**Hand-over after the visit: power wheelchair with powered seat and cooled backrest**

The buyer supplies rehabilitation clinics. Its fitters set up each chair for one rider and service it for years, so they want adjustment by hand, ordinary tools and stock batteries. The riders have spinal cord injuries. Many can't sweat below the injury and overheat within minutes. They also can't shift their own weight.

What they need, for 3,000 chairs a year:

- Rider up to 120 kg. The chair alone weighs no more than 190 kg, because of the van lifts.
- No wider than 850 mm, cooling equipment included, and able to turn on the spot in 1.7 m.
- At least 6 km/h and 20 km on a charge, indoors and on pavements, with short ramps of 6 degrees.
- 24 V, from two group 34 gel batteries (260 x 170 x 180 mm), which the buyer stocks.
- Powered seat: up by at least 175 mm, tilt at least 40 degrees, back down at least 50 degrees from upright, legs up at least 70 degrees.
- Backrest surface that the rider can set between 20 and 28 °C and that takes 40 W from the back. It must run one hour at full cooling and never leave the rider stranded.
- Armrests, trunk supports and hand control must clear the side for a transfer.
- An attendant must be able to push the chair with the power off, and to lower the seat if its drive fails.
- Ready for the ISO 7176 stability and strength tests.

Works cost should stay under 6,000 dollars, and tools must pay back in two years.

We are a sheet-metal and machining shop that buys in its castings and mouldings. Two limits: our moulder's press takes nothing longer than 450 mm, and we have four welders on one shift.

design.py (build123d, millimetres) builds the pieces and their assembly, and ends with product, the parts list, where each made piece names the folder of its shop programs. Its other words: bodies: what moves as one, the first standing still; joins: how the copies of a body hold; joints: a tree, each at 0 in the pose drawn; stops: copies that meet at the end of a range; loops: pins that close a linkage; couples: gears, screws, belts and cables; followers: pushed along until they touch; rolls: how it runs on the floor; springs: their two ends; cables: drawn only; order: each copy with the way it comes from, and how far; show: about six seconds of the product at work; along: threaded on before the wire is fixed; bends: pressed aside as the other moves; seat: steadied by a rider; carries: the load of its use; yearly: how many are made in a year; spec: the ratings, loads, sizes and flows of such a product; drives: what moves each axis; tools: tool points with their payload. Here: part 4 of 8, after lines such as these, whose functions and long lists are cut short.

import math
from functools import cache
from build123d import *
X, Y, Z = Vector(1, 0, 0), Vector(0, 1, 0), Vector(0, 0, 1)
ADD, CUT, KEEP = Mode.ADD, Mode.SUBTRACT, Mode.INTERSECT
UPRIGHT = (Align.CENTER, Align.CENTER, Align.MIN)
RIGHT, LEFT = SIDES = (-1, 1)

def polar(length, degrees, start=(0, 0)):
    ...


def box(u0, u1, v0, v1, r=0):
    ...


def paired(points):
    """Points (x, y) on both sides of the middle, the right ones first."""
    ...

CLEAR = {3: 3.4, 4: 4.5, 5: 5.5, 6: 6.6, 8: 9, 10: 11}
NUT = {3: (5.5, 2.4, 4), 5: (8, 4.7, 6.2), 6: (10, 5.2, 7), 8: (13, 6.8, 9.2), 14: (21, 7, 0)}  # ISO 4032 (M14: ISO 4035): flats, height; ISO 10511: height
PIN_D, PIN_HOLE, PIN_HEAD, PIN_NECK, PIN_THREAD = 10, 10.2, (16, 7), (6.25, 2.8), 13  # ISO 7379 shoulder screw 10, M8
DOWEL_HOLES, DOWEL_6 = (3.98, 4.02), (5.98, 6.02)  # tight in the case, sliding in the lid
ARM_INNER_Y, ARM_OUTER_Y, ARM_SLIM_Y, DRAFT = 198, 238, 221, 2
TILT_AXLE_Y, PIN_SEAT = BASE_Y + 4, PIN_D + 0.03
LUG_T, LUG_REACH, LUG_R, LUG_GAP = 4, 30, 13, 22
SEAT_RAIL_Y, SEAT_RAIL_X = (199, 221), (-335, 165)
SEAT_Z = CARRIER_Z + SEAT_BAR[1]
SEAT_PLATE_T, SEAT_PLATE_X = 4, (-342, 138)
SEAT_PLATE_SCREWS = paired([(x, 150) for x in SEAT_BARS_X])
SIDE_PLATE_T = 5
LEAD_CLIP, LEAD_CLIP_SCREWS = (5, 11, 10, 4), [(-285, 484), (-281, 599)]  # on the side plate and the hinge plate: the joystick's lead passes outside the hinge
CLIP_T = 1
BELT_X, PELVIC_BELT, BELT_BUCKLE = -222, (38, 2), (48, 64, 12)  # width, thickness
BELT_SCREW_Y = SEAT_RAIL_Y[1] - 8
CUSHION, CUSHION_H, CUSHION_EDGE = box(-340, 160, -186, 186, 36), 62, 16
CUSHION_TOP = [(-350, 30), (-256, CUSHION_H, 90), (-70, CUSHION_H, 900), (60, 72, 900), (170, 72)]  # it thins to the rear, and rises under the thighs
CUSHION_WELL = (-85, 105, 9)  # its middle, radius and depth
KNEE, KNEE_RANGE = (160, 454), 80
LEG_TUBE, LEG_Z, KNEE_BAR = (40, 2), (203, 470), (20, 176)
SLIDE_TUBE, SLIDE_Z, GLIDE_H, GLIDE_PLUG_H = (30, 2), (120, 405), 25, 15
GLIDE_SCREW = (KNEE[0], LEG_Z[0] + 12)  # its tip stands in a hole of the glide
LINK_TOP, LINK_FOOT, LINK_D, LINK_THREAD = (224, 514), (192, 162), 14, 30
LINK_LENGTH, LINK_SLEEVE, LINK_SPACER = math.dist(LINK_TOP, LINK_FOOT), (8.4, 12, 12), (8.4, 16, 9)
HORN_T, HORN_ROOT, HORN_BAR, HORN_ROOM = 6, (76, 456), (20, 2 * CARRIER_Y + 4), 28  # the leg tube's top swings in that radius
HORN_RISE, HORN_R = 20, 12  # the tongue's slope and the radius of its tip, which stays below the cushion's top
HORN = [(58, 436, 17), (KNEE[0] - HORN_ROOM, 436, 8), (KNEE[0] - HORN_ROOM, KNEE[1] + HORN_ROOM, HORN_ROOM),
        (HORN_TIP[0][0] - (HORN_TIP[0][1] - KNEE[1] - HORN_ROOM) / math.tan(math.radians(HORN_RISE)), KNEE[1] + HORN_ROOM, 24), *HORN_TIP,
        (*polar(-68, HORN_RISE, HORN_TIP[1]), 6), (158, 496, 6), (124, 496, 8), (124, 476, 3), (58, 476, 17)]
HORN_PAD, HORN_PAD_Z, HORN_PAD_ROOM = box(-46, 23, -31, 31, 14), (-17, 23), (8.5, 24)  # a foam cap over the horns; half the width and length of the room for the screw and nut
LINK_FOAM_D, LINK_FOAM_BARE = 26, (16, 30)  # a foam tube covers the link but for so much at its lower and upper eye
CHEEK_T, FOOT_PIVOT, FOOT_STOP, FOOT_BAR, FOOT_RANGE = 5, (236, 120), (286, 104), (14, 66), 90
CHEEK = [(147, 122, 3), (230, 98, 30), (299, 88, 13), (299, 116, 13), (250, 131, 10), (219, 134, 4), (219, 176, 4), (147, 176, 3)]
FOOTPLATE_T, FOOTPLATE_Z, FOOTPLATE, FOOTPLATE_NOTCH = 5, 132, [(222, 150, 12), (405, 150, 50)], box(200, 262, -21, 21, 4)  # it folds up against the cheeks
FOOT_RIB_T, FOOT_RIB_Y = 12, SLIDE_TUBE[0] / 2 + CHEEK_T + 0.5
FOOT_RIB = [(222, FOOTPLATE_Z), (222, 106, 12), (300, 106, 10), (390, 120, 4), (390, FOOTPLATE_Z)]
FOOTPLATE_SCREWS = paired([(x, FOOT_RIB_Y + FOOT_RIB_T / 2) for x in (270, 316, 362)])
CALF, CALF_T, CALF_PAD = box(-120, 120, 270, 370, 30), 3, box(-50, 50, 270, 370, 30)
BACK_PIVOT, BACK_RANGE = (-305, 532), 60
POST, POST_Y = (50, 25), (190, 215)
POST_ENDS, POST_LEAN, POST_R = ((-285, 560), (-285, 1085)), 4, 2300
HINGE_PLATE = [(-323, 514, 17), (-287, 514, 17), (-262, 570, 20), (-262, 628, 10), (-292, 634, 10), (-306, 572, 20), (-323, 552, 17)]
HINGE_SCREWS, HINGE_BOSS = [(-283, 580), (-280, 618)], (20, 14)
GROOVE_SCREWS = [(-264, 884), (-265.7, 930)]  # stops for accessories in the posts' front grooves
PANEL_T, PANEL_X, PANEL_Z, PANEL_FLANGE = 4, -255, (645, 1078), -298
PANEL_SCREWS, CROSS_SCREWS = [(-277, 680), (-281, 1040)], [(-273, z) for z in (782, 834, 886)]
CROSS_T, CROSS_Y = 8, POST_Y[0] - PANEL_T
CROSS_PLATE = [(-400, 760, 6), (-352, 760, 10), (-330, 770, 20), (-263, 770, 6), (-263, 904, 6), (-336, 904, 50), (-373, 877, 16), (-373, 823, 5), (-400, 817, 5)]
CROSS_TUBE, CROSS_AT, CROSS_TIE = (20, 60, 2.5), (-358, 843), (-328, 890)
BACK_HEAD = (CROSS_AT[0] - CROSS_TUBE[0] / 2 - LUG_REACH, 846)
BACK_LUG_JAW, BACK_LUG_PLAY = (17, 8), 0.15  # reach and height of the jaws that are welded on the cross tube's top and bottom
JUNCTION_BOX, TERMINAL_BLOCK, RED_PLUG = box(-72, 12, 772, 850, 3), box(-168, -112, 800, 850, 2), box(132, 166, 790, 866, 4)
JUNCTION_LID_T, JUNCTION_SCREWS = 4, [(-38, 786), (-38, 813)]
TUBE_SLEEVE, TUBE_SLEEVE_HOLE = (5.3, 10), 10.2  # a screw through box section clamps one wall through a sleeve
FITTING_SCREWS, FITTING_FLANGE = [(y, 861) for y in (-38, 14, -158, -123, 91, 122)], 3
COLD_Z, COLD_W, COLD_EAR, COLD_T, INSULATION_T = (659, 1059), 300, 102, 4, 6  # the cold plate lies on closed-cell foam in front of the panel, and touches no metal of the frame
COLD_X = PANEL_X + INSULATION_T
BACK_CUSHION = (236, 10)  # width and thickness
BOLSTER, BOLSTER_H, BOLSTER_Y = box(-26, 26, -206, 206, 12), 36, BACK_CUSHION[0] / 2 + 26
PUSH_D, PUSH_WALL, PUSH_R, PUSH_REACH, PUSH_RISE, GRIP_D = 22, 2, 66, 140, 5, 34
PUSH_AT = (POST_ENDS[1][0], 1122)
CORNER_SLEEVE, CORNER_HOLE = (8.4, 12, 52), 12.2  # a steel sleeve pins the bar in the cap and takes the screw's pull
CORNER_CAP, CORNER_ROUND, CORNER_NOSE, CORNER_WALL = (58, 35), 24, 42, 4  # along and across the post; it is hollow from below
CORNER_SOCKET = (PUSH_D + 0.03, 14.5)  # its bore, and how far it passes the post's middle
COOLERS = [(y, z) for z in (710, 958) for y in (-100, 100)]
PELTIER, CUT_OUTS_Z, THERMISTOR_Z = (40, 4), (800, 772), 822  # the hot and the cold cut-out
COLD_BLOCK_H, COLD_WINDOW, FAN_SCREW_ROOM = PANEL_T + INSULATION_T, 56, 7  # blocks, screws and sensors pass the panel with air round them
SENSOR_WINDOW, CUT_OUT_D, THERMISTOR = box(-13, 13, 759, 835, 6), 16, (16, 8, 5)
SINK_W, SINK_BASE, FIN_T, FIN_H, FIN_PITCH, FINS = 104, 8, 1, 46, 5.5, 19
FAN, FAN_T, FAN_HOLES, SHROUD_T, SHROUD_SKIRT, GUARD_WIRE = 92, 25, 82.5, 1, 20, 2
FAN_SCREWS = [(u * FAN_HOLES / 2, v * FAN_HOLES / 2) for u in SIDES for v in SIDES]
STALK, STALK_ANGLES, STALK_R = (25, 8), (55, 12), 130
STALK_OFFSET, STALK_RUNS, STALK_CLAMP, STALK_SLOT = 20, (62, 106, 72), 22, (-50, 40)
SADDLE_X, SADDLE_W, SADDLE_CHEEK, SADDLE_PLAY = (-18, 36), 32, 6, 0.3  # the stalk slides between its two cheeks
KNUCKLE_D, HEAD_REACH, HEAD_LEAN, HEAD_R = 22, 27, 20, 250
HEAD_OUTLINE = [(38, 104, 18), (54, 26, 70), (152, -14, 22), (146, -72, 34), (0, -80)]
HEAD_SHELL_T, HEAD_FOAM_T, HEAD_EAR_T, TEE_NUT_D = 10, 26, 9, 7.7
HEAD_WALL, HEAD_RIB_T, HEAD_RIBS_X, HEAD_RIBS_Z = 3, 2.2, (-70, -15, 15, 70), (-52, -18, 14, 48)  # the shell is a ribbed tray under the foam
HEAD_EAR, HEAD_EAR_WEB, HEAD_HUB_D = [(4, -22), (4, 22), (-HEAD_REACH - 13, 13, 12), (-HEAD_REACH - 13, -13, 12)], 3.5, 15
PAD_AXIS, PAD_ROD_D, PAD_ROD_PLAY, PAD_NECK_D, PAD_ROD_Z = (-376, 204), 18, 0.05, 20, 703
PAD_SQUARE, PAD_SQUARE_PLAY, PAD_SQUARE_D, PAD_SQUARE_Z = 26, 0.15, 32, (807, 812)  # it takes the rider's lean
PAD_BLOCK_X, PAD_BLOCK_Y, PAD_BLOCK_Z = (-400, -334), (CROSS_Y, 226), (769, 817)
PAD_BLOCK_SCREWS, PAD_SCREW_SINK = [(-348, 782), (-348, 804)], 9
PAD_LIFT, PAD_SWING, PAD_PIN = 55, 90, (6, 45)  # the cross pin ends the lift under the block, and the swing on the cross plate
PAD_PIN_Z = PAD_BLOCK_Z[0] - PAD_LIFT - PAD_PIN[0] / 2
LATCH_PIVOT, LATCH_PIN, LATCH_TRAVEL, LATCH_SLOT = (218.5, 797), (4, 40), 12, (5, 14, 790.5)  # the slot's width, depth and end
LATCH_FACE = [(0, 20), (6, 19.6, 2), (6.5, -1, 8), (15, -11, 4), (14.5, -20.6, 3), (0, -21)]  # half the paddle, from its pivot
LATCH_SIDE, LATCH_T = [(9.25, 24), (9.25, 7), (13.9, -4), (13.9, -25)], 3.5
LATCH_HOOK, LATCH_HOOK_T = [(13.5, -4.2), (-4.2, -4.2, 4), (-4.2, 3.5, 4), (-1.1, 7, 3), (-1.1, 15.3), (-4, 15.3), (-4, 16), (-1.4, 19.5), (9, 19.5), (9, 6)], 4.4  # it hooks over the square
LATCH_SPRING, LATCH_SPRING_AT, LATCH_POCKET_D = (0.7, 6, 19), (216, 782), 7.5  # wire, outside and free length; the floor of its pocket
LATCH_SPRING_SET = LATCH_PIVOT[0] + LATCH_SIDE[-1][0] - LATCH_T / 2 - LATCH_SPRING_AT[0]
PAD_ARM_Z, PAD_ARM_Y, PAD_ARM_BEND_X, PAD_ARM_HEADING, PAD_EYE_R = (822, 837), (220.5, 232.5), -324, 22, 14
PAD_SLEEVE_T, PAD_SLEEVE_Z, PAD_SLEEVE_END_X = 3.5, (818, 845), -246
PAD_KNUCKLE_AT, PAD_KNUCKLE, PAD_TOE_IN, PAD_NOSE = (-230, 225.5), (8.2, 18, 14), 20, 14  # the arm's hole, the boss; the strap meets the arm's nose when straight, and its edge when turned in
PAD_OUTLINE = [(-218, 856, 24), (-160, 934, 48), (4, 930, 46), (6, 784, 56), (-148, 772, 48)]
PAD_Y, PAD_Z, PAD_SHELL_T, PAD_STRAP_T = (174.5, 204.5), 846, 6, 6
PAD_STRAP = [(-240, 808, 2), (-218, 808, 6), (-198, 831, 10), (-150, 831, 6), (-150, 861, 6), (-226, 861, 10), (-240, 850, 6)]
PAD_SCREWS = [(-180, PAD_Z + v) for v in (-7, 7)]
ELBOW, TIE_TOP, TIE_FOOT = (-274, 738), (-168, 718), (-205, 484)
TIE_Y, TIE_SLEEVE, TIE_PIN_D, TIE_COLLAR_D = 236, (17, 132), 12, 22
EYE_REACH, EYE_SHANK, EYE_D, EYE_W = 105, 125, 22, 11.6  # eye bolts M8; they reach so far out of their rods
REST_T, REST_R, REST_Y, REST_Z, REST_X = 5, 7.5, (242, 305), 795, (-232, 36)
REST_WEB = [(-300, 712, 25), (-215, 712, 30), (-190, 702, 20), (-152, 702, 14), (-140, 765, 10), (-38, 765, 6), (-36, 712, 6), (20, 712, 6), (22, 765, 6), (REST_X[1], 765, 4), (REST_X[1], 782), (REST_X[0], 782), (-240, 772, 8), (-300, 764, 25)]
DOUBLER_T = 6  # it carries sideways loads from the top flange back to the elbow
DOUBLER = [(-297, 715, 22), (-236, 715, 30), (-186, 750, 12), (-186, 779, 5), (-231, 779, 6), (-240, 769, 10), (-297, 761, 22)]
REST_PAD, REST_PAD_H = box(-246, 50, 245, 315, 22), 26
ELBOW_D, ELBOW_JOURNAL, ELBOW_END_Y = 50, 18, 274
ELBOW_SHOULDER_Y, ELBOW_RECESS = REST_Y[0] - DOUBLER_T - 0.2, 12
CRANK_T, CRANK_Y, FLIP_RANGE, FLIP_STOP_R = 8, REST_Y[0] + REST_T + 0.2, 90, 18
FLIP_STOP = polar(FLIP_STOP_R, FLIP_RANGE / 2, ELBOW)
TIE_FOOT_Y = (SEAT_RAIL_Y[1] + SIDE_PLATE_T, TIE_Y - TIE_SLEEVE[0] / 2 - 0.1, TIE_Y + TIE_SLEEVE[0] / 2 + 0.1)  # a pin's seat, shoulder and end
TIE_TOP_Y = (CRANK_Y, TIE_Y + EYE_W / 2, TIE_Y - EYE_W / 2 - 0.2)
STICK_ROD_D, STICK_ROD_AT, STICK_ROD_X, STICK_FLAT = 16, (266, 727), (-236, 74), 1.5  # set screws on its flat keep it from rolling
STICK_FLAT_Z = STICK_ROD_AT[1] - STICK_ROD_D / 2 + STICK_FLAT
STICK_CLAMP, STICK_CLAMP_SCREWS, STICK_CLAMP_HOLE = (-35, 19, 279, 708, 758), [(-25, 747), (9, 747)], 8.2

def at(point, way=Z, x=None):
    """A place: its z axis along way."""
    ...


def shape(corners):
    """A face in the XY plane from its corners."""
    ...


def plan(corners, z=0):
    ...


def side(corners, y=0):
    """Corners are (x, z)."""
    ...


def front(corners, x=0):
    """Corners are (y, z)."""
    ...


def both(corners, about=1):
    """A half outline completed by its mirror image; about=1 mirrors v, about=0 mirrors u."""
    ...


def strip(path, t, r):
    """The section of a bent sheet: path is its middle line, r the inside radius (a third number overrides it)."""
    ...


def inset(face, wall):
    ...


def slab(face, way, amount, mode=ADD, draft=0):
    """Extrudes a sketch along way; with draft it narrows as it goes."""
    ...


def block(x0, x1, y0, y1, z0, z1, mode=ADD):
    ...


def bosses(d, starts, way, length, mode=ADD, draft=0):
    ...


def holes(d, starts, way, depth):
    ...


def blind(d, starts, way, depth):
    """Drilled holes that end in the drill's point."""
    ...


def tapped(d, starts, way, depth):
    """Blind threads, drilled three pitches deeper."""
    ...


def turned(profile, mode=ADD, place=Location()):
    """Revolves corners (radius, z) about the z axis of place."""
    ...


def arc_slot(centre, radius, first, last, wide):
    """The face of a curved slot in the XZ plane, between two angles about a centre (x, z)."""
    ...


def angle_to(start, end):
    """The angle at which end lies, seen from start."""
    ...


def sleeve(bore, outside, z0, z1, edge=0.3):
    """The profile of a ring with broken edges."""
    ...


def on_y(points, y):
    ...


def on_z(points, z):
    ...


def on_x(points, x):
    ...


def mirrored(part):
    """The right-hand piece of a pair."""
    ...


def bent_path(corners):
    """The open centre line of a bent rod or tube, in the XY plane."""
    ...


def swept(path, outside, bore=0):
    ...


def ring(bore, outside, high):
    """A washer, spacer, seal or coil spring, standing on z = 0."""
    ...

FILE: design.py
@cache
def p_clip(bore, reach, wide, screw):
    """Its tab lies on z = 0 with the screw at the origin; the leads run along y."""
    r = bore / 2 + CLIP_T
    with BuildPart() as clip:
        slab(plan([(-wide / 2, -wide / 2, wide / 2), (reach, -wide / 2), (reach, wide / 2), (-wide / 2, wide / 2, wide / 2)]), Z, 2 * CLIP_T)
        bosses(2 * r, [(reach, -wide / 2, r)], Y, wide)
        holes(bore, [(reach, -wide / 2, r)], Y, wide)
        holes(CLEAR[screw], [(0, 0, 0)], Z, 2 * CLIP_T)
    return clip.part


def cushion(corners, high, edge):
    """Moulded foam, flat on z = 0."""
    with BuildPart() as foam:
        slab(plan(corners), Z, high, draft=DRAFT)
        fillet(foam.faces().sort_by(Axis.Z)[-1].edges(), edge)
    return foam.part


@cache
def make_seat_cushion():
    x, r, deep = CUSHION_WELL
    ball = (r**2 + deep**2) / (2 * deep)
    with BuildPart() as foam:
        slab(plan(CUSHION), Z, 80, draft=DRAFT)
        slab(side([*CUSHION_TOP, (170, -1), (-350, -1)], -200), Y, 400, KEEP)
        fillet([e for e in foam.edges() if e.bounding_box().min.Z > 20 and (e.bounding_box().size.Y < 100 or not -300 < e.center().X < 120)], CUSHION_EDGE)
        turned([(0, -deep), (r / 2, -deep, 0.9 * ball), (1.5 * r, deep), (1.5 * r, 20), (0, 20)], CUT, Pos(x, 0, CUSHION_H))
        bosses(16, on_z(SEAT_PLATE_SCREWS, 0), Z, 5, CUT, 10)
    return foam.part


@cache
def make_pelvic_belt():
    """It lies buckled on the cushion; a steel tab at each end is screwed to a seat rail."""
    (wide, t), (long, across, high) = PELVIC_BELT, BELT_BUCKLE
    y, z = SEAT_RAIL_Y[0] + 3, SEAT_Z + SEAT_PLATE_T + CUSHION_H + t / 2
    with BuildPart() as belt:
        slab(front(strip(both([(SEAT_RAIL_Y[1] - 0.5, SEAT_Z + t / 2), (y, SEAT_Z + t / 2, 2), (y, z, 24)], 0), t, 2), BELT_X - wide / 2), X, wide)
        slab(plan(box(BELT_X - long / 2, BELT_X + long / 2, -across / 2, across / 2, 6), z), Z, high, draft=8)
        holes(CLEAR[6], on_z(paired([(BELT_X, BELT_SCREW_Y)]), SEAT_Z), Z, t)
    return belt.part


@cache
def make_actuator(tube_end, can, motor_r, eye, tube_d=32):
    """The housing of a linear actuator: its pin lies along y, the rod points to +z, the motor lies at -x."""
    off, ear, r = motor_r + 22, eye / 2 + 7, motor_r - 1
    with BuildPart() as housing:
        slab(side([(-ear, -ear, ear), (ear, -ear, ear), (ear, 17), (-ear, 17)], -10), Y, 20)
        slab(plan([(20, -20, 19), (20, 20, 19), (-off - motor_r, motor_r + 2, motor_r - 3), (-off - motor_r, -motor_r - 2, motor_r - 3)], 16), Z, 44)
        turned([(0, 58), (r, 58), (r, can - 24), (r + 1, can - 24), (r + 1, can - 3, 4), (9, can - 3), (8, can), (0, can)], place=Pos(-off, 0, 0))  # the motor's can and its brush cap
        turned([(10.05, 60), (tube_d / 2, 60), (tube_d / 2, tube_end, 1), (10.05, tube_end)])
        holes(10.1 * 2 - 0.1, [(0, 0, 24)], Z, 40)
        holes(eye, [(0, -10, 0)], Y, 20)
    return housing.part


@cache
def make_actuator_rod(length, eye):
    """Its pin lies along y at the origin; the rod points to -z."""
    with BuildPart() as rod:
        bosses(20, [(0, 0, -6)], -Z, length - 6)
        bosses(eye + 11, [(0, -10, 0)], Y, 20)
        holes(eye, [(0, -10, 0)], Y, 20)
    return rod.part


# ---------------------------------------------------------------- legrest
def square(size, corner, z):
    """A square about the legrest's axis."""
    return plan(box(KNEE[0] - size / 2, KNEE[0] + size / 2, -size / 2, size / 2, corner), z)


def box_section(size, wall, z0, z1):
    slab(square(size, 2 * wall, z0), Z, z1 - z0)
    slab(square(size - 2 * wall, wall, z0), Z, z1 - z0, CUT)


@cache
def make_leg_tube():
    with BuildPart() as tube:
        box_section(*LEG_TUBE, *LEG_Z)
        for d, point in ((KNEE_BAR[0], KNEE), (3, GLIDE_SCREW)):
            holes(d, on_y([point], -LEG_TUBE[0]), Y, 2 * LEG_TUBE[0])
    return tube.part


@cache
def make_slide_tube():
    with BuildPart() as tube:
        box_section(*SLIDE_TUBE, *SLIDE_Z)
    return tube.part


@cache
def make_leg_glide():
    (size, wall), z = LEG_TUBE, LEG_Z[0]
    with BuildPart() as glide:
        slab(square(size, 2 * wall, z), -Z, 3)
        slab(square(size - 2 * wall, wall, z), Z, GLIDE_H)
        slab(square(SLIDE_TUBE[0] + 0.4, 2 * SLIDE_TUBE[1], z - 3), Z, GLIDE_H + 3, CUT)
        holes(CLEAR[3], on_y([GLIDE_SCREW], -size), Y, 2 * size)
    return glide.part


@cache
def make_glide_plug():
    size, wall = SLIDE_TUBE
    with BuildPart() as plug:
        slab(square(LEG_TUBE[0] - 2 * LEG_TUBE[1] - 0.4, 3, SLIDE_Z[1]), Z, GLIDE_PLUG_H)
        slab(square(size - 2 * wall, wall, SLIDE_Z[1]), -Z, 20)
    return plug.part


@cache
def make_tube_plug():
    size, wall = LEG_TUBE
    with BuildPart() as plug:
        slab(square(size, 2 * wall, LEG_Z[1]), Z, 2)
        slab(square(size - 2 * wall, wall, LEG_Z[1]), -Z, 5)
    return plug.part


@cache
def make_knee_bar():
    d, length = KNEE_BAR
    with BuildPart() as bar:
        bosses(d, [(0, -length / 2, 0)], Y, length)
        for s in SIDES:
            tapped(8, [(0, s * length / 2, 0)], -s * Y, 16)
    return bar.part


@cache
def make_horn():
    with BuildPart() as horn:
        slab(side(HORN), Y, HORN_T)
        holes(HORN_BAR[0] + 0.3, on_y([HORN_ROOT], 0), Y, HORN_T)
        holes(8.2, on_y([LINK_TOP], 0), Y, HORN_T)
    return horn.part


def horn_pad_hollow():
    """The horns, their screw and the link's way, all open downward."""
    (nut_r, nut_y), half, floor = HORN_PAD_ROOM, LINK_SLEEVE[2] / 2 + HORN_T, HORN_PAD_Z[0] - 1
    with BuildPart() as hollow:
        slab(side([(HORN_PAD[0][0] - 2, floor), (HORN_R, floor), (HORN_R, HORN_R, HORN_R), (HORN_PAD[0][0] - 2, HORN_R)], -half), Y, 2 * half)
        slab(side([(-nut_r, floor), (nut_r, floor), (nut_r, nut_r, nut_r), (-nut_r, nut_r, nut_r)], -nut_y), Y, 2 * nut_y)
        block(0, HORN_PAD[1][0] + 2, -LINK_SLEEVE[2] / 2, LINK_SLEEVE[2] / 2, floor, 0)
    return hollow.part


@cache
def make_horn_pad():
    """About the link's upper eye; x runs along the horns."""
    with BuildPart() as pad:
        with Locations((0, 0, HORN_PAD_Z[0])):
            add(cushion(HORN_PAD, HORN_PAD_Z[1] - HORN_PAD_Z[0], 11))
        add(horn_pad_hollow(), mode=CUT)
    return pad.part


@cache
def make_horn_bar():
    d, length = HORN_BAR
    with BuildPart() as bar:
        bosses(d, [(0, -length / 2, 0)], Y, length)
    return bar.part


@cache
def make_leg_link():
    """Along z from the lower eye's middle."""
    start, end = EYE_REACH, LINK_LENGTH - EYE_REACH
    with BuildPart() as link:
        bosses(LINK_D, [(0, 0, start)], Z, end - start)
        for z, way in ((start, Z), (end, -Z)):
            tapped(8, [(0, 0, z)], way, LINK_THREAD)
    return link.part


@cache
def make_link_foam():
    """Slit along its back; it stretches over the two lock nuts."""
    with BuildPart() as foam:
        turned(box(LINK_D / 2, LINK_FOAM_D / 2, LINK_FOAM_BARE[0], LINK_LENGTH - LINK_FOAM_BARE[1]))
        for z, way in ((EYE_REACH, -Z), (LINK_LENGTH - EYE_REACH, Z)):
            holes(1.2 * NUT[8][0], [(0, 0, z)], way, NUT[8][1])
    return foam.part


@cache
def make_foot_cheek():
    with BuildPart() as cheek:
        slab(side(CHEEK), Y, CHEEK_T)
        holes(FOOT_BAR[0] + 0.2, on_y([FOOT_PIVOT, FOOT_STOP], 0), Y, CHEEK_T)
        holes(8.2, on_y([LINK_FOOT], 0), Y, CHEEK_T)
    return cheek.part


@cache
def make_foot_rib():
    with BuildPart() as rib:
        slab(side(FOOT_RIB), Y, FOOT_RIB_T)
        holes(FOOT_BAR[0] + 0.2, on_y([FOOT_PIVOT], 0), Y, FOOT_RIB_T)
        holes(FOOT_BAR[0] + 2, [(FOOT_STOP[0], 0, FOOT_STOP[1] - 1)], Y, FOOT_RIB_T)  # it lies on the second bar here
        holes(6, [(x, FOOT_RIB_T / 2, FOOTPLATE_Z) for x, _ in FOOTPLATE_SCREWS[:3]], -Z, FOOTPLATE_Z)
    return rib.part


@cache
def make_foot_bar():
    d, length = FOOT_BAR
    with BuildPart() as bar:
        bosses(d, [(0, -length / 2, 0)], Y, length)
    return bar.part


@cache
def make_footplate():
    with BuildPart() as plate:
        slab(plan(both(FOOTPLATE), FOOTPLATE_Z), Z, FOOTPLATE_T)
        slab(plan(FOOTPLATE_NOTCH, FOOTPLATE_Z), Z, FOOTPLATE_T, CUT)
        holes(CLEAR[6], on_z(FOOTPLATE_SCREWS, FOOTPLATE_Z), Z, FOOTPLATE_T)
        for _, y in paired([(0, 75), (0, 112)]):  # drain slots
            slab(plan(box(260, 360, y - 5, y + 5, 5), FOOTPLATE_Z), Z, FOOTPLATE_T, CUT)
    return plate.part


@cache
def make_calf_plate():
    with BuildPart() as plate:
        slab(front(CALF), X, CALF_T)
    return plate.part


@cache
def make_calf_pad():
    return cushion(CALF_PAD, 26, 10)


# ---------------------------------------------------------------- backrest
def post_section():
    """The extrusion: its outline with four grooves, and two voids."""
    u, v = POST[0] / 2, POST[1] / 2
    return both(both([(6.5, v), (6.5, v - 4), (11.5, v - 4), (11.5, v), (u, v, 4)]), 0), [box(s * 18 - 4, s * 18 + 4, 3 - v, v - 3, 2) for s in SIDES]


def post_path():
    (x, z0), (_, z1) = POST_ENDS
    return [(x, z0), (x + (z1 - z0) / 2 * math.tan(math.radians(POST_LEAN)), (z0 + z1) / 2, POST_R), (x, z1)]


def post_top():
    return Plane(origin=on_y([POST_ENDS[1]], 0)[0], x_dir=on_y([polar(1, POST_LEAN)], 0)[0], z_dir=on_y([polar(1, 90 + POST_LEAN)], 0)[0])


@cache
def make_back_post():
    outline, voids = post_section()
    with BuildPart() as post:
        sweep(post_top() * Face(shape(outline).outer_wire(), [shape(v).outer_wire() for v in voids]), Plane.XZ * bent_path(post_path()[::-1]))
        holes(4, on_y(GROOVE_SCREWS, -POST[1]), Y, 2 * POST[1])
        holes(6, on_y(PANEL_SCREWS, -POST[1]), Y, 2 * POST[1])
        holes(8, on_y([ELBOW, *HINGE_SCREWS, *CROSS_SCREWS], -POST[1]), Y, 2 * POST[1])
        tapped(8, [post_top().origin], -post_top().z_dir, 20)
    return post.part


@cache
def make_hinge_plate():
    with BuildPart() as plate:
        slab(side(HINGE_PLATE), Y, SIDE_PLATE_T)
        holes(CLEAR[8], on_y(HINGE_SCREWS, 0), Y, SIDE_PLATE_T)
        holes(PIN_SEAT, on_y([BACK_PIVOT], 0), Y, SIDE_PLATE_T)
        holes(LEAD_CLIP[3], on_y(LEAD_CLIP_SCREWS[1:], 0), Y, SIDE_PLATE_T)
    return plate.part


@cache
def make_hinge_boss():
    """The pivot's shoulder lies in the hinge plate and is drawn against this boss."""
    d, length = HINGE_BOSS
    with BuildPart() as boss:
        turned(box(4, d / 2, 0, length))
    return boss.part


def cooler_screws():
    return [(y + u, z + v) for y, z in COOLERS for u, v in FAN_SCREWS]


def cooler_windows(size, corner):
    return [box(y - size / 2, y + size / 2, z - size / 2, z + size / 2, corner) for y, z in COOLERS]


@cache
def make_back_panel():
    y, x = POST_Y[0] - PANEL_T / 2, PANEL_X - PANEL_T / 2
    with BuildPart() as panel:
        slab(plan(strip(both([(PANEL_FLANGE, y), (x, y)]), PANEL_T, PANEL_T), PANEL_Z[0]), Z, PANEL_Z[1] - PANEL_Z[0])
        for d, points in ((6, PANEL_SCREWS), (8, CROSS_SCREWS)):
            holes(CLEAR[d], on_y(points, -POST_Y[0]), Y, 2 * POST_Y[0])
        holes(FAN_SCREW_ROOM, on_x(cooler_screws(), PANEL_X), -X, PANEL_T)
        for window in (SENSOR_WINDOW, *cooler_windows(COLD_WINDOW, 6)):
            slab(front(window, PANEL_X), -X, PANEL_T, CUT)
    return panel.part


@cache
def make_insulation():
    (wide, high, _), room = THERMISTOR, 1
    with BuildPart() as sheet:
        slab(front(box(-COLD_W / 2, COLD_W / 2, *COLD_Z, 6), PANEL_X), X, INSULATION_T)
        holes(FAN_SCREW_ROOM, on_x(cooler_screws(), PANEL_X), X, INSULATION_T)
        holes(CUT_OUT_D + 2 * room, [(PANEL_X, 0, z) for z in CUT_OUTS_Z], X, INSULATION_T)
        for window in (box(-wide / 2 - room, wide / 2 + room, THERMISTOR_Z - high / 2 - room, THERMISTOR_Z + high / 2 + room, room), *cooler_windows(PELTIER[0] + 2 * room, room)):
            slab(front(window, PANEL_X), X, INSULATION_T, CUT)
    return sheet.part


@cache
def make_cold_plate():
    """As wide as the gel sheet, with an ear for each cooler's outer screws."""
    with BuildPart() as plate:
        slab(front(box(-BACK_CUSHION[0] / 2, BACK_CUSHION[0] / 2, *COLD_Z), COLD_X), X, COLD_T)
        for z in sorted({z for _, z in COOLERS}):
            slab(front(box(-COLD_W / 2, COLD_W / 2, z - COLD_EAR / 2, z + COLD_EAR / 2, 6), COLD_X), X, COLD_T)
        holes(4, on_x(cooler_screws(), COLD_X), X, COLD_T)
    return plate.part


@cache
def make_cold_block():
    """It reaches from the cold plate through the panel to a Peltier module"""
    with BuildPart() as part:
        Box(PELTIER[0], PELTIER[0], COLD_BLOCK_H, align=UPRIGHT)
    return part.part


@cache
def make_back_cushion():
    """A soft sheet of ceramic-filled gel, 1.5 W/m K, between two foam bolsters: it passes 14 W/K from the rider's back to the cold plate."""
    wide, thick = BACK_CUSHION
    with BuildPart() as pad:
        slab(front(box(-wide / 2, wide / 2, *COLD_Z)), X, thick)
    return pad.part


@cache
def make_back_bolster():
    """Its rebate, toward -x, covers the cold plate's edge."""
    with BuildPart() as foam:
        add(cushion(BOLSTER, BOLSTER_H, 10))
        slab(side(bolster_rebate(), -PANEL_Z[1]), Y, 2 * PANEL_Z[1], CUT)
    return foam.part


def bolster_rebate():
    edge, deep = COLD_W / 2 - BOLSTER_Y, INSULATION_T + COLD_T
    return [(-BOLSTER_Y, 0), (edge + 1, 0), (edge + 0.5, deep), (-BOLSTER_Y, deep)]


@cache
def make_cross_plate():
    with BuildPart() as plate:
        slab(side(CROSS_PLATE), Y, CROSS_T)
        for d, points in ((8, PAD_BLOCK_SCREWS), (CLEAR[8], CROSS_SCREWS)):
            holes(d, on_y(points, 0), Y, CROSS_T)
    return plate.part


@cache
def make_cross_tube():
    (deep, high, wall), (x, z), end = CROSS_TUBE, CROSS_AT, CROSS_Y - CROSS_T
    with BuildPart() as tube:
        for inset, mode in ((0, ADD), (wall, CUT)):
            slab(side(box(x - deep / 2 + inset, x + deep / 2 - inset, z - high / 2 + inset, z + high / 2 - inset, 5 - inset), -end), Y, 2 * end, mode)
        holes(CLEAR[5], on_x(FITTING_SCREWS, x), -X, deep)
        holes(TUBE_SLEEVE_HOLE, on_x(FITTING_SCREWS, x), X, deep)
    return tube.part


@cache
def make_back_lug():
    """It embraces the cross tube, so that the actuator twists the whole section and doesn't bend one wall."""
    (deep, high, wall), (x, z), (pin_x, pin_z), (reach, jaw) = CROSS_TUBE, CROSS_AT, BACK_HEAD, BACK_LUG_JAW
    face, top, bottom, nose = x - deep / 2, z + high / 2 + BACK_LUG_PLAY, z - high / 2 - BACK_LUG_PLAY, pin_x - LUG_R
    mouth = [(face + reach, bottom - jaw, 2), (face + reach, bottom), (face, bottom, 2 * wall), (face, top, 2 * wall), (face + reach, top), (face + reach, top + jaw, 2)]
    with BuildPart() as lug:
        slab(side([*mouth, (face - 5, top + jaw, 8), (nose, pin_z + 8, LUG_R), (nose, pin_z - LUG_R, LUG_R), (face - 14, pin_z - LUG_R, 5), (face - 6, bottom - jaw, 5)]), Y, LUG_T)
        holes(PIN_HOLE, on_y([BACK_HEAD], 0), Y, LUG_T)
    return lug.part


@cache
def make_cross_tie():
    """The bright bar to which the cooler's leads are tied."""
    with BuildPart() as bar:
        bosses(12, on_y([CROSS_TIE], CROSS_T - CROSS_Y), Y, 2 * (CROSS_Y - CROSS_T))
    return bar.part


def cross_fitting(corners, deep, screws):
    """A housing on the cross tube, with a flange for two screws."""
    x, ((y0, z), (y1, _)) = CROSS_AT[0] - CROSS_TUBE[0] / 2, screws
    slab(front(corners, x), -X, deep)
    slab(front(box(y0 - 7, y1 + 11, z - 18, z + 9, 3), x), -X, FITTING_FLANGE)
    holes(CLEAR[5], on_x(screws, x), -X, FITTING_FLANGE)
    return x - deep


@cache
def make_junction_box():
    with BuildPart() as part:
        face = cross_fitting(JUNCTION_BOX, 26, FITTING_SCREWS[:2])
        outline = front(JUNCTION_BOX, face + JUNCTION_LID_T)
        slab((outline - offset(outline, -0.8, mode=Mode.PRIVATE)).face(), X, 0.8, CUT)  # the lid's seam
        bosses(6, on_x(JUNCTION_SCREWS, face), -X, 1.5, draft=30)
    return part.part


@cache
def make_terminal_block():
    with BuildPart() as part:
        face = cross_fitting(TERMINAL_BLOCK, 20, FITTING_SCREWS[2:4])
        for z in range(810, 850, 10):
            block(face, face + 6, TERMINAL_BLOCK[0][0] + 3, TERMINAL_BLOCK[1][0] - 3, z - 2, z + 2, CUT)
    return part.part


@cache
def make_red_plug():
    with BuildPart() as part:
        cross_fitting(RED_PLUG, 18, FITTING_SCREWS[4:])
    return part.part


@cache
def make_peltier():
    with BuildPart() as module:
        Box(PELTIER[0], PELTIER[0], PELTIER[1], align=UPRIGHT)
    return module.part


@cache
def make_cut_out():
    with BuildPart() as switch:
        bosses(CUT_OUT_D, [(0, 0, 0)], Z, 11)
        for v in (-4, 4):
            block(-2.4, 2.4, v - 0.4, v + 0.4, 11, 18)
    return switch.part


@cache
def make_thermistor():
    wide, high, thick = THERMISTOR
    with BuildPart() as sensor:
        Box(high, wide, thick, align=UPRIGHT)
    return sensor.part


@cache
def make_heat_sink():
    """The fins stand along z and follow each other along x."""
    half = (FINS - 1) * FIN_PITCH / 2 + FIN_T / 2
    with BuildPart() as sink:
        block(-half, half, -SINK_W / 2, SINK_W / 2, 0, SINK_BASE)
        with Locations((0, 0, SINK_BASE)), GridLocations(FIN_PITCH, 0, FINS, 1):
            Box(FIN_T, SINK_W, FIN_H, align=UPRIGHT)
        holes(4.2, on_z(FAN_SCREWS, 0), Z, SINK_BASE)
    return sink.part


@cache
def make_shroud():
    y, z = SINK_W / 2 + SHROUD_T / 2 + 1.2, SHROUD_T / 2
    with BuildPart() as shroud:
        slab(front(strip(both([(y, -SHROUD_SKIRT), (y, z)], 0), SHROUD_T, SHROUD_T), -50), X, 100)
        holes(FAN - 4, [(0, 0, 0)], Z, SHROUD_T)
        holes(CLEAR[4], on_z(FAN_SCREWS, 0), Z, SHROUD_T)
    return shroud.part


@cache
def make_fan():
    with BuildPart() as fan:
        slab(plan(box(-FAN / 2, FAN / 2, -FAN / 2, FAN / 2, 5)), Z, FAN_T)
        holes(FAN - 4, [(0, 0, 0)], Z, FAN_T)
        holes(CLEAR[4], on_z(FAN_SCREWS, 0), Z, FAN_T)
        bosses(32, [(0, 0, 0)], Z, FAN_T - 2)
        with PolarLocations(30, 4, 45):
            Box(30, 4, 2.5, align=UPRIGHT)
        with Locations((0, 0, 13)), PolarLocations(28, 7):
            Box(26, 22, 1.2, rotation=(35, 0, 0))
    return fan.part


@cache
def make_fan_guard():
    w = GUARD_WIRE
    with BuildPart() as guard:
        for r in range(10, 46, 7):
            turned(box(r - 0.8, r + 0.8, w - 0.2, w + 1.4))
        with PolarLocations(0, 2, 45, angular_range=180):
            Box(FAN_HOLES * math.sqrt(2), 3, w, align=UPRIGHT)
        bosses(9, on_z(FAN_SCREWS, 0), Z, w)
        holes(CLEAR[4], on_z(FAN_SCREWS, 0), Z, w)
    return guard.part


def push_plane():
    """The push bar's plane; x points to the rear."""
    return Plane(origin=on_y([PUSH_AT], 0)[0], x_dir=on_y([polar(1, 180 - PUSH_RISE)], 0)[0], z_dir=on_y([polar(1, 90 - PUSH_RISE)], 0)[0])


def push_path():
    y = sum(POST_Y) / 2
    return [(-14, y), (PUSH_REACH, y, PUSH_R), (PUSH_REACH, -y, PUSH_R), (-14, -y)]


def corner_screw_axis():
    """In the push bar's plane: the post's top and the way up from it, along the screw that holds the cap to the post."""
    place = push_plane().location.inverse() * post_top().location
    return place.position, Plane(place).z_dir


@cache
def make_push_bar():
    start, way = corner_screw_axis()
    with BuildPart() as bar:
        swept(bent_path(push_path()), PUSH_D, PUSH_D - 2 * PUSH_WALL)
        holes(CORNER_HOLE, [start + Y * (s * sum(POST_Y) / 2) for s in SIDES], way, 80)
    return bar.part


@cache
def make_push_grip():
    y = sum(POST_Y) / 2
    with BuildPart() as grip:
        swept(bent_path([(43, y), (PUSH_REACH, y, PUSH_R), (PUSH_REACH, SADDLE_W / 2 + 1)]), GRIP_D, PUSH_D)
    return grip.part


@cache
def corner_cores():
    """The hollows that slides leave in the cap: the socket, the pocket under it, and the recess over it."""
    (start, way), (long, wide), (bore, past) = corner_screw_axis(), CORNER_CAP, CORNER_SOCKET
    u, v, low = long / 2 - CORNER_WALL, wide / 2 - CORNER_WALL, start.Z - 6
    with BuildPart() as socket:
        turned([(0, CORNER_NOSE), (bore / 2 - 0.4, CORNER_NOSE), (bore / 2 - 1.2, -past), (0, -past - 5)], place=at((0, 0, 0), X, Y))
    with BuildPart() as lower:
        slab(at(start - way * 6, way, Y) * shape([(-v, -long), (v, -long), (v, u, 11), (-v, u, 11)]), way, 40, draft=1)
        slab(plan([(-long, -v - 0.4), (start.X + u, -v - 0.4, 11), (start.X + u, v + 0.4, 11), (-long, v + 0.4)], low), Z, 40, KEEP, 1)
        split(bisect_by=Plane.XY.offset(-8), keep=Keep.BOTTOM)
        turned([(0, 60), (bore / 2 + 3, 60), (bore / 2 + 3, -past - 2), (0, -past - 10)], CUT, at((0, 0, 0), X, Y))
        bosses(CORNER_HOLE + 7, [(start.X + 2, 0, -8)], -Z, -8 - low, CUT, 1)
        bosses(CORNER_HOLE - 3.5, [(start.X + 1.5, 0, low)], Z, -9 - low, draft=1)
    with BuildPart() as upper:
        bosses(17, [start + way * CORNER_SLEEVE[2]], way, 10, draft=-12)
    return socket.part, lower.part, upper.part

@cache
def corner_casting():
    """A round elbow from the post's top to the push bar, in the bar's plane."""
    (start, way), (long, wide), lean = corner_screw_axis(), CORNER_CAP, POST_LEAN + PUSH_RISE
    below = start - way * 20
    fore, rear = (polar(s * long / 2, -lean, (below.X, below.Z)) for s in SIDES)
    outer, inner = ((x + (high - z) * math.tan(math.radians(lean)), high) for (x, z), high in ((fore, wide / 2), (rear, -wide / 2)))
    with BuildPart() as cap:
        slab(side([fore, rear, (*inner, 4), (CORNER_NOSE + 20, -wide / 2), (CORNER_NOSE + 20, wide / 2), (*outer, CORNER_ROUND)], -wide / 2), Y, wide)
        ends = [face_at(cap.part, p) for p in (below, (CORNER_NOSE + 20, 0, 0))]
        fillet([e for e in cap.edges() if e.bounding_box().size.Y < 0.01 and not any(e in end.edges() for end in ends)], wide / 2 - 0.5)
        split(bisect_by=Plane(origin=start, z_dir=way), keep=Keep.TOP)
        split(bisect_by=Plane.YZ.offset(CORNER_NOSE), keep=Keep.BOTTOM)
        for core in corner_cores():
            add(core, mode=CUT)
    return cap.part


@cache
def make_corner_cap():
    (start, way), (bore, past) = corner_screw_axis(), CORNER_SOCKET
    with BuildPart() as cap:
        add(corner_casting())
        holes(bore, [(CORNER_NOSE, 0, 0)], -X, CORNER_NOSE + past)
        blind(PUSH_D - 0.5, [(CORNER_NOSE, 0, 0)], -X, CORNER_NOSE + past)
        holes(CORNER_HOLE, [start], way, 80)
    return cap.part


# ---------------------------------------------------------------- headrest
def stalk_points():
    """The push bar's middle, the point of the stalk beside it, the stalk's path and the knuckle, as (x, z)."""
    bar = polar(PUSH_REACH, 180 - PUSH_RISE, PUSH_AT)
    low, high = STALK_ANGLES
    beside = polar(STALK_OFFSET, low + 90, bar)
    corner = polar(STALK_RUNS[1], low, beside)
    end = polar(STALK_RUNS[2], high, corner)
    return bar, beside, [polar(-STALK_RUNS[0], low, beside), corner, end], polar(KNUCKLE_D / 2, high, end)


def stalk_plane():
    """On the stalk's underside at the push bar: x runs up the stalk, z away from the bar."""
    origin = polar(STALK_OFFSET - STALK[1] / 2, STALK_ANGLES[0] + 90, stalk_points()[0])
    return Plane(origin=on_y([origin], 0)[0], x_dir=on_y([polar(1, STALK_ANGLES[0])], 0)[0], z_dir=on_y([polar(1, STALK_ANGLES[0] + 90)], 0)[0])


@cache
def make_stalk():
    wide, t = STALK
    with BuildPart() as stalk:
        slab(side(strip(stalk_points()[2], t, STALK_R), -wide / 2), Y, wide)
        slab(stalk_plane() * shape(box(*STALK_SLOT, -4.25, 4.25, 4.25)), stalk_plane().z_dir, t, CUT)
    return stalk.part


@cache
def make_stalk_saddle():
    """In the stalk's plane: it is welded on the push bar."""
    depth, half, way = STALK_OFFSET - STALK[1] / 2, SADDLE_W / 2, (STALK[0] + SADDLE_PLAY) / 2
    with BuildPart() as saddle:
        block(*SADDLE_X, -half, half, -depth, SADDLE_CHEEK)
        block(*SADDLE_X, -way, way, 0, SADDLE_CHEEK, CUT)
        holes(PUSH_D, [(0, -half, -depth)], Y, SADDLE_W)
        holes(8, [(STALK_CLAMP, 0, 0)], -Z, depth)
    return saddle.part


@cache
def make_knuckle():
    with BuildPart() as knuckle:
        turned(sleeve(6.5, KNUCKLE_D, -STALK[0] / 2, STALK[0] / 2))
    return knuckle.part


def head_layer(start, thick):
    """A curved layer of the headrest: y points to the rider, z up the pad."""
    slab(side(both(HEAD_OUTLINE, 0), -5), Y, 120)
    turned(box(HEAD_R - start - thick, HEAD_R - start, -100, 120), KEEP, Pos(0, HEAD_R, 0))


def face_at(part, point):
    return min(part.faces(), key=lambda f: f.distance_to(point))


@cache
def head_shell_body(wall):
    with BuildPart() as body:
        slab(inset(side(both(HEAD_OUTLINE, 0), 70), wall), -Y, 75, draft=1)
        turned(box(HEAD_R - HEAD_SHELL_T - bool(wall), HEAD_R - wall, -100, 120), KEEP, Pos(0, HEAD_R, 0))
        fillet(face_at(body.part, (0, wall, 0)).edges(), 6 - wall)
    return body.part


@cache
def ear_pocket(s):
    """An ear is cored from its side, round the hub."""
    face, deep = s * (STALK[0] / 2 + HEAD_EAR_T), HEAD_EAR_T - HEAD_EAR_WEB
    with BuildPart() as pocket:
        slab(front([(0, -18, 2), (0, 18, 2), (-HEAD_REACH - 10, 10.5, 9), (-HEAD_REACH - 10, -10.5, 9)], face), -s * X, deep, draft=2)
        bosses(HEAD_HUB_D, [(face - s * deep, -HEAD_REACH, 0)], s * X, deep, CUT, 2)
    return pocket.part


@cache
def make_head_shell():
    half, floor, tip, thin = STALK[0] / 2, HEAD_R - HEAD_WALL, HEAD_R - HEAD_SHELL_T + 0.2, HEAD_RIB_T / 2 - 0.3
    with BuildPart() as hollow:
        add(head_shell_body(HEAD_WALL))
        for z in HEAD_RIBS_Z:
            turned([(floor + 1, z - HEAD_RIB_T / 2), (floor + 1, z + HEAD_RIB_T / 2), (tip, z + thin), (tip, z - thin)], CUT, Pos(0, HEAD_R, 0))
        for x in HEAD_RIBS_X:
            root, top = (HEAD_R - math.sqrt(r**2 - x**2) for r in (floor + 1, tip + 1))
            slab(plan([(x - HEAD_RIB_T / 2, root), (x + HEAD_RIB_T / 2, root), (x + thin, top), (x - thin, top)], -100), Z, 100 + HEAD_RIBS_Z[-1], CUT)
    with BuildPart() as shell:
        for s in SIDES:
            slab(front(HEAD_EAR, s * (half - 1)), s * X, HEAD_EAR_T + 1)
        slab(plan(both([(half - 0.3, 10), (half + 0.4, -HEAD_REACH - 23)], 0), -30), Z, 60, CUT)  # draft between the ears
        add(head_shell_body(0))
        add([hollow.part, *(ear_pocket(s) for s in SIDES)], mode=CUT)
        holes(TEE_NUT_D - 0.04, [(-30, -HEAD_REACH, 0)], X, 60)
        bosses(14, [(u, -1, 74) for u in (-22, 22)], Y, 7, CUT, 2)  # holes and slot for the cover's strap
        slab(side(box(-32, 32, 84, 87), -1), Y, 7, CUT, 2)
        block(-0.6, 0.6, -1, 0.8, 26, 60, CUT)  # seams of its back
        turned(box(HEAD_R - 0.8, HEAD_R + 1, 60, 61.2), CUT, Pos(0, HEAD_R, 0))
    return shell.part


@cache
def make_head_pad():
    with BuildPart() as foam:
        head_layer(HEAD_SHELL_T, HEAD_FOAM_T)
        fillet(face_at(foam.part, (0, HEAD_SHELL_T + HEAD_FOAM_T, 0)).edges(), 10)
    return foam.part


# ---------------------------------------------------------------- side pads
@cache
def make_pad_block_left():
    (x, y), (inner, outer), (z0, z1), (wide, deep, end) = PAD_AXIS, PAD_BLOCK_Y, PAD_BLOCK_Z, LATCH_SLOT
    half = (PAD_SQUARE + PAD_SQUARE_PLAY) / 2
    with BuildPart() as part:
        block(*PAD_BLOCK_X, inner, outer, z0, z1)
        holes(PAD_ROD_D, [(x, y, z0)], Z, z1 - z0)
        slab(plan(box(x - half, x + half, y - half, y + half, 3.5), PAD_SQUARE_Z[0]), Z, z1 - z0, CUT)
        holes(CLEAR[8], on_y(PAD_BLOCK_SCREWS, outer), -Y, outer - inner)
        holes(14, on_y(PAD_BLOCK_SCREWS, outer), -Y, PAD_SCREW_SINK)
        slab(side(box(x - wide / 2, x + wide / 2, end - wide / 2, z1 + wide, wide / 2), outer), -Y, deep, CUT)
        holes(LATCH_POCKET_D, [(x, *LATCH_SPRING_AT)], Y, outer - inner)
        blind(DOWEL_HOLES[0], [(PAD_BLOCK_X[0], *LATCH_PIVOT)], X, LATCH_PIN[1] + 1)
    return part.part


def make_pad_block_right():
    return mirrored(make_pad_block_left())


@cache
def make_pad_latch():
    """About its pivot: a press on the paddle's foot draws the hook back."""
    with BuildPart() as latch:
        loft([front(strip(LATCH_SIDE, LATCH_T - thinner, 3 + thinner / 2), x) for x, thinner in ((-16, 0.8), (0, 0), (16, 0.8))], ruled=True)
        slab(side(both(LATCH_FACE, 0)), Y, 20, KEEP)
        slab(front(LATCH_HOOK, -LATCH_HOOK_T / 2), X, LATCH_HOOK_T)
        bosses(4.4, [(0, LATCH_SIDE[-1][0], LATCH_SPRING_AT[1] - LATCH_PIVOT[1])], -Y, LATCH_T / 2 + 1.4, draft=10)  # it centres the spring
        holes(LATCH_PIN[0] + 0.2, [(-LATCH_HOOK_T, 0, 0)], X, 2 * LATCH_HOOK_T)
    return latch.part


def make_latch_spring():
    wire, outside, _ = LATCH_SPRING
    return ring(outside - 2 * wire, outside, LATCH_SPRING_SET)


@cache
def make_pad_rod():
    r, flange, half, (low, high), (seat, top) = (PAD_ROD_D - PAD_ROD_PLAY) / 2, PAD_SQUARE_D / 2, PAD_SQUARE / 2, PAD_SQUARE_Z, PAD_ARM_Z
    with BuildPart() as rod:
        turned([(0, PAD_ROD_Z), (r - 1, PAD_ROD_Z), (r, PAD_ROD_Z + 1), (r, low), (flange - 1.5, low), (flange, low + 1.5), (flange, high), (PAD_NECK_D / 2, high), (PAD_NECK_D / 2, seat), (r, seat), (r, top), (0, top)])
        block(-half, half, -half, half, PAD_ROD_Z, top, KEEP)
        way = Vector(*polar(1, PAD_SWING / 2))
        holes(DOWEL_6[0], [Z * PAD_PIN_Z - way * PAD_ROD_D], way, 2 * PAD_ROD_D)
    return rod.part


def pad_arm_outline(grow, end):
    """It bows out from the rod round the back post."""
    (inner, outer), reach = PAD_ARM_Y, (PAD_EYE_R + grow) * math.sqrt(2)
    eye = [(*polar(reach, PAD_ARM_HEADING + a, PAD_AXIS), 0.88 * (PAD_EYE_R + grow)) for a in (135, 225)]
    return [(end, outer + grow), (PAD_ARM_BEND_X - 2 - grow / 6, outer + grow, 70 + grow), *eye, (PAD_ARM_BEND_X + 2 + grow / 4, inner - grow, 40 - grow), (end, inner - grow)]


@cache
def make_pad_arm():
    """For the left side, about z = 0; turned over, it serves the right side."""
    (x, y), t, r = PAD_KNUCKLE_AT, PAD_ARM_Z[1] - PAD_ARM_Z[0], PAD_KNUCKLE[1] / 2 - 0.1
    with BuildPart() as arm:
        slab(plan(pad_arm_outline(0, x), -t / 2), Z, t)
        slab(plan([(x - r, y - r, r), (x + PAD_NOSE, y - r, 2), (x + PAD_NOSE, y, 4), (x + 4, y + r, 7), (x - r, y + r, r)], -t / 2), Z, t)
        holes(PAD_ROD_D, [(*PAD_AXIS, -t / 2)], Z, t)
        holes(PAD_KNUCKLE[0], [(x, y, -t / 2)], Z, t)
    return arm.part


@cache
def make_pad_sleeve_left():
    """A foam saddle over the arm."""
    low, high = PAD_SLEEVE_Z
    with BuildPart() as foam:
        slab(plan(pad_arm_outline(PAD_SLEEVE_T, PAD_SLEEVE_END_X), low), Z, high - low)
        fillet(foam.faces().sort_by(Axis.Z)[-1].edges().sort_by(Axis.X)[:-1], 8)
        slab(plan(pad_arm_outline(0, PAD_KNUCKLE_AT[0]), low), Z, PAD_ARM_Z[1] - low, CUT)
    return foam.part


def make_pad_sleeve_right():
    return mirrored(make_pad_sleeve_left())


@cache
def make_pad_knuckle():
    """The strap's nut: its screw draws it against the arm."""
    _, d, high = PAD_KNUCKLE
    with BuildPart() as boss:
        turned(box(4, d / 2, 0, high))
    return boss.part


@cache
def make_pad_strap():
    with BuildPart() as strap:
        slab(side(PAD_STRAP), Y, PAD_STRAP_T)
        holes(CLEAR[5], on_y(PAD_SCREWS, 0), Y, PAD_STRAP_T)
    return strap.part


@cache
def make_pad_shell():
    with BuildPart() as shell:
        slab(offset(side(PAD_OUTLINE), -12, mode=Mode.PRIVATE).face(), Y, PAD_SHELL_T)
        for v in (-20, 20):  # slots for the cover's straps
            slab(side(box(-170, -24, PAD_Z + v - 3, PAD_Z + v + 3, 3)), Y, PAD_SHELL_T, CUT)
        holes(5, on_y(PAD_SCREWS, 0), Y, PAD_SHELL_T)
    return shell.part


@cache
def make_side_pad():
    half = (PAD_Y[1] - PAD_Y[0]) / 2
    with BuildPart() as foam:
        slab(side(PAD_OUTLINE), Y, half, draft=DRAFT)
        fillet(foam.faces().sort_by(Axis.Y)[-1].edges(), 10)
        mirror(about=Plane.XZ)
    return foam.part


# ---------------------------------------------------------------- armrests and joystick
def armrest(extra_holes):
    (inner, outer), t = REST_Y, REST_T
    with BuildPart() as frame:
        slab(front(strip([(inner + t / 2, 780), (inner + t / 2, REST_Z - t / 2), (outer, REST_Z - t / 2)], t, REST_R), REST_X[0]), X, REST_X[1] - REST_X[0])
        slab(side(REST_WEB, inner), Y, t)
        for d, points in ((ELBOW_JOURNAL, [ELBOW]), (STICK_CLAMP_HOLE, extra_holes)):
            if points:
                holes(d, on_y(points, inner), Y, t)
        reach, pin = math.dist(ELBOW, TIE_TOP), angle_to(ELBOW, TIE_TOP) - 0.1
        slab(Pos(0, inner) * arc_slot(ELBOW, reach, pin - 12, pin, TIE_COLLAR_D + 0.37), Y, t, CUT)
        slab(Pos(0, inner) * arc_slot(ELBOW, FLIP_STOP_R, 0.5 - FLIP_RANGE / 2, FLIP_RANGE / 2 + 1, 6.32), Y, t, CUT)
    return frame.part


@cache
def make_armrest_left():
    return armrest([])


@cache
def make_armrest_right():
    return mirrored(armrest(STICK_CLAMP_SCREWS))


@cache
def make_armrest_doubler():
    with BuildPart() as plate:
        slab(side(DOUBLER), Y, DOUBLER_T)
        holes(ELBOW_JOURNAL, on_y([ELBOW], 0), Y, DOUBLER_T)
    return plate.part


@cache
def make_armrest_pad():
    return cushion(REST_PAD, REST_PAD_H, 9)


@cache
def make_elbow_axle():
    """z is the distance from the chair's middle. A screw through it clamps its wide rim on the post."""
    r, j, seat, shoulder = ELBOW_D / 2, ELBOW_JOURNAL / 2 - 0.04, POST_Y[1], ELBOW_SHOULDER_Y
    with BuildPart() as axle:
        turned([(4.25, seat + ELBOW_RECESS), (r - 5, seat + ELBOW_RECESS), (r - 5, seat), (r - 0.5, seat), (r, seat + 0.5), (r, shoulder - 1.5), (r - 1.5, shoulder), (j, shoulder), (j, ELBOW_END_Y - 0.5), (j - 0.5, ELBOW_END_Y), (4.25, ELBOW_END_Y)])
    return axle.part


@cache
def make_elbow_disc():
    with BuildPart() as disc:
        turned(sleeve(ELBOW_JOURNAL, ELBOW_D, 0, ELBOW_END_Y - CRANK_Y - CRANK_T - 0.1, 0.8))
    return disc.part


@cache
def make_armrest_crank():
    with BuildPart() as crank:
        with BuildSketch(Plane.XZ) as outline:
            for centre, r in ((ELBOW, ELBOW_D / 2), (TIE_TOP, TIE_COLLAR_D / 2 + 1)):
                with Locations(centre):
                    Circle(r)
            a, b = angle_to(ELBOW, TIE_TOP), math.degrees(math.acos((ELBOW_D - TIE_COLLAR_D - 2) / 2 / math.dist(ELBOW, TIE_TOP)))
            add(shape([polar(ELBOW_D / 2, a + b, ELBOW), polar(ELBOW_D / 2, a - b, ELBOW), polar(TIE_COLLAR_D / 2 + 1, a - b, TIE_TOP), polar(TIE_COLLAR_D / 2 + 1, a + b, TIE_TOP)]))
        slab(outline.sketch.face(), Y, CRANK_T)
        for d, point in ((ELBOW_JOURNAL, ELBOW), (8, TIE_TOP), (DOWEL_6[0], FLIP_STOP)):
            holes(d, on_y([point], 0), Y, CRANK_T)
    return crank.part


def tie_pin(seat, shoulder, end):
    """The profile of a hollow pin, which a screw clamps by its collar."""
    collar, length, r = abs(shoulder - seat), abs(end - seat), TIE_PIN_D / 2 - 0.02
    return [(4.1, 0), (TIE_COLLAR_D / 2, 0), (TIE_COLLAR_D / 2, collar), (r, collar), (r, length - 0.3), (r - 0.3, length), (4.1, length)]


@cache
def make_tie_foot_pin():
    with BuildPart() as pin:
        turned(tie_pin(*TIE_FOOT_Y))
    return pin.part


@cache
def make_tie_top_pin():
    with BuildPart() as pin:
        turned(tie_pin(*TIE_TOP_Y))
    return pin.part


@cache
def make_tie_sleeve():
    d, length = TIE_SLEEVE
    with BuildPart() as part:
        bosses(d, [(0, 0, -12)], Z, length + 12)
        holes(TIE_PIN_D, [(0, -d, 0)], Y, 2 * d)
        tapped(8, [(0, 0, length)], -Z, 30)
    return part.part


@cache
def eye_bolt():
    """Its eye lies along y at the origin; the shank points to -z."""
    with BuildPart() as bolt:
        bosses(8, [(0, 0, 0)], -Z, EYE_SHANK)
        bosses(EYE_D, [(0, -EYE_W / 2, 0)], Y, EYE_W)
        holes(TIE_PIN_D + 0.05, [(0, -EYE_W, 0)], Y, 2 * EYE_W)
    return bolt.part


@cache
def make_stick_clamp():
    x0, x1, outer, z0, z1 = STICK_CLAMP
    y, z = STICK_ROD_AT
    with BuildPart() as clamp:
        block(x0, x1, -outer, -REST_Y[0] - REST_T, z0, z1)
        holes(STICK_ROD_D + 0.03, [(x0, -y, z)], X, x1 - x0)
        tapped(8, on_y(STICK_CLAMP_SCREWS, -REST_Y[0] - REST_T), -Y, 17)
        holes(8, [(x, -y, z) for x, _ in STICK_CLAMP_SCREWS], -Z, z - z0)
    return clamp.part


@cache
def make_stick_rod():
    y, z = STICK_ROD_AT
    with BuildPart() as rod:
        bosses(STICK_ROD_D, [(STICK_ROD_X[0], -y, z)], X, STICK_ROD_X[1] - STICK_ROD_X[0])
        block(*STICK_ROD_X, -y - STICK_ROD_D, -y + STICK_ROD_D, z - STICK_ROD_D, STICK_FLAT_Z, CUT)
    return rod.part
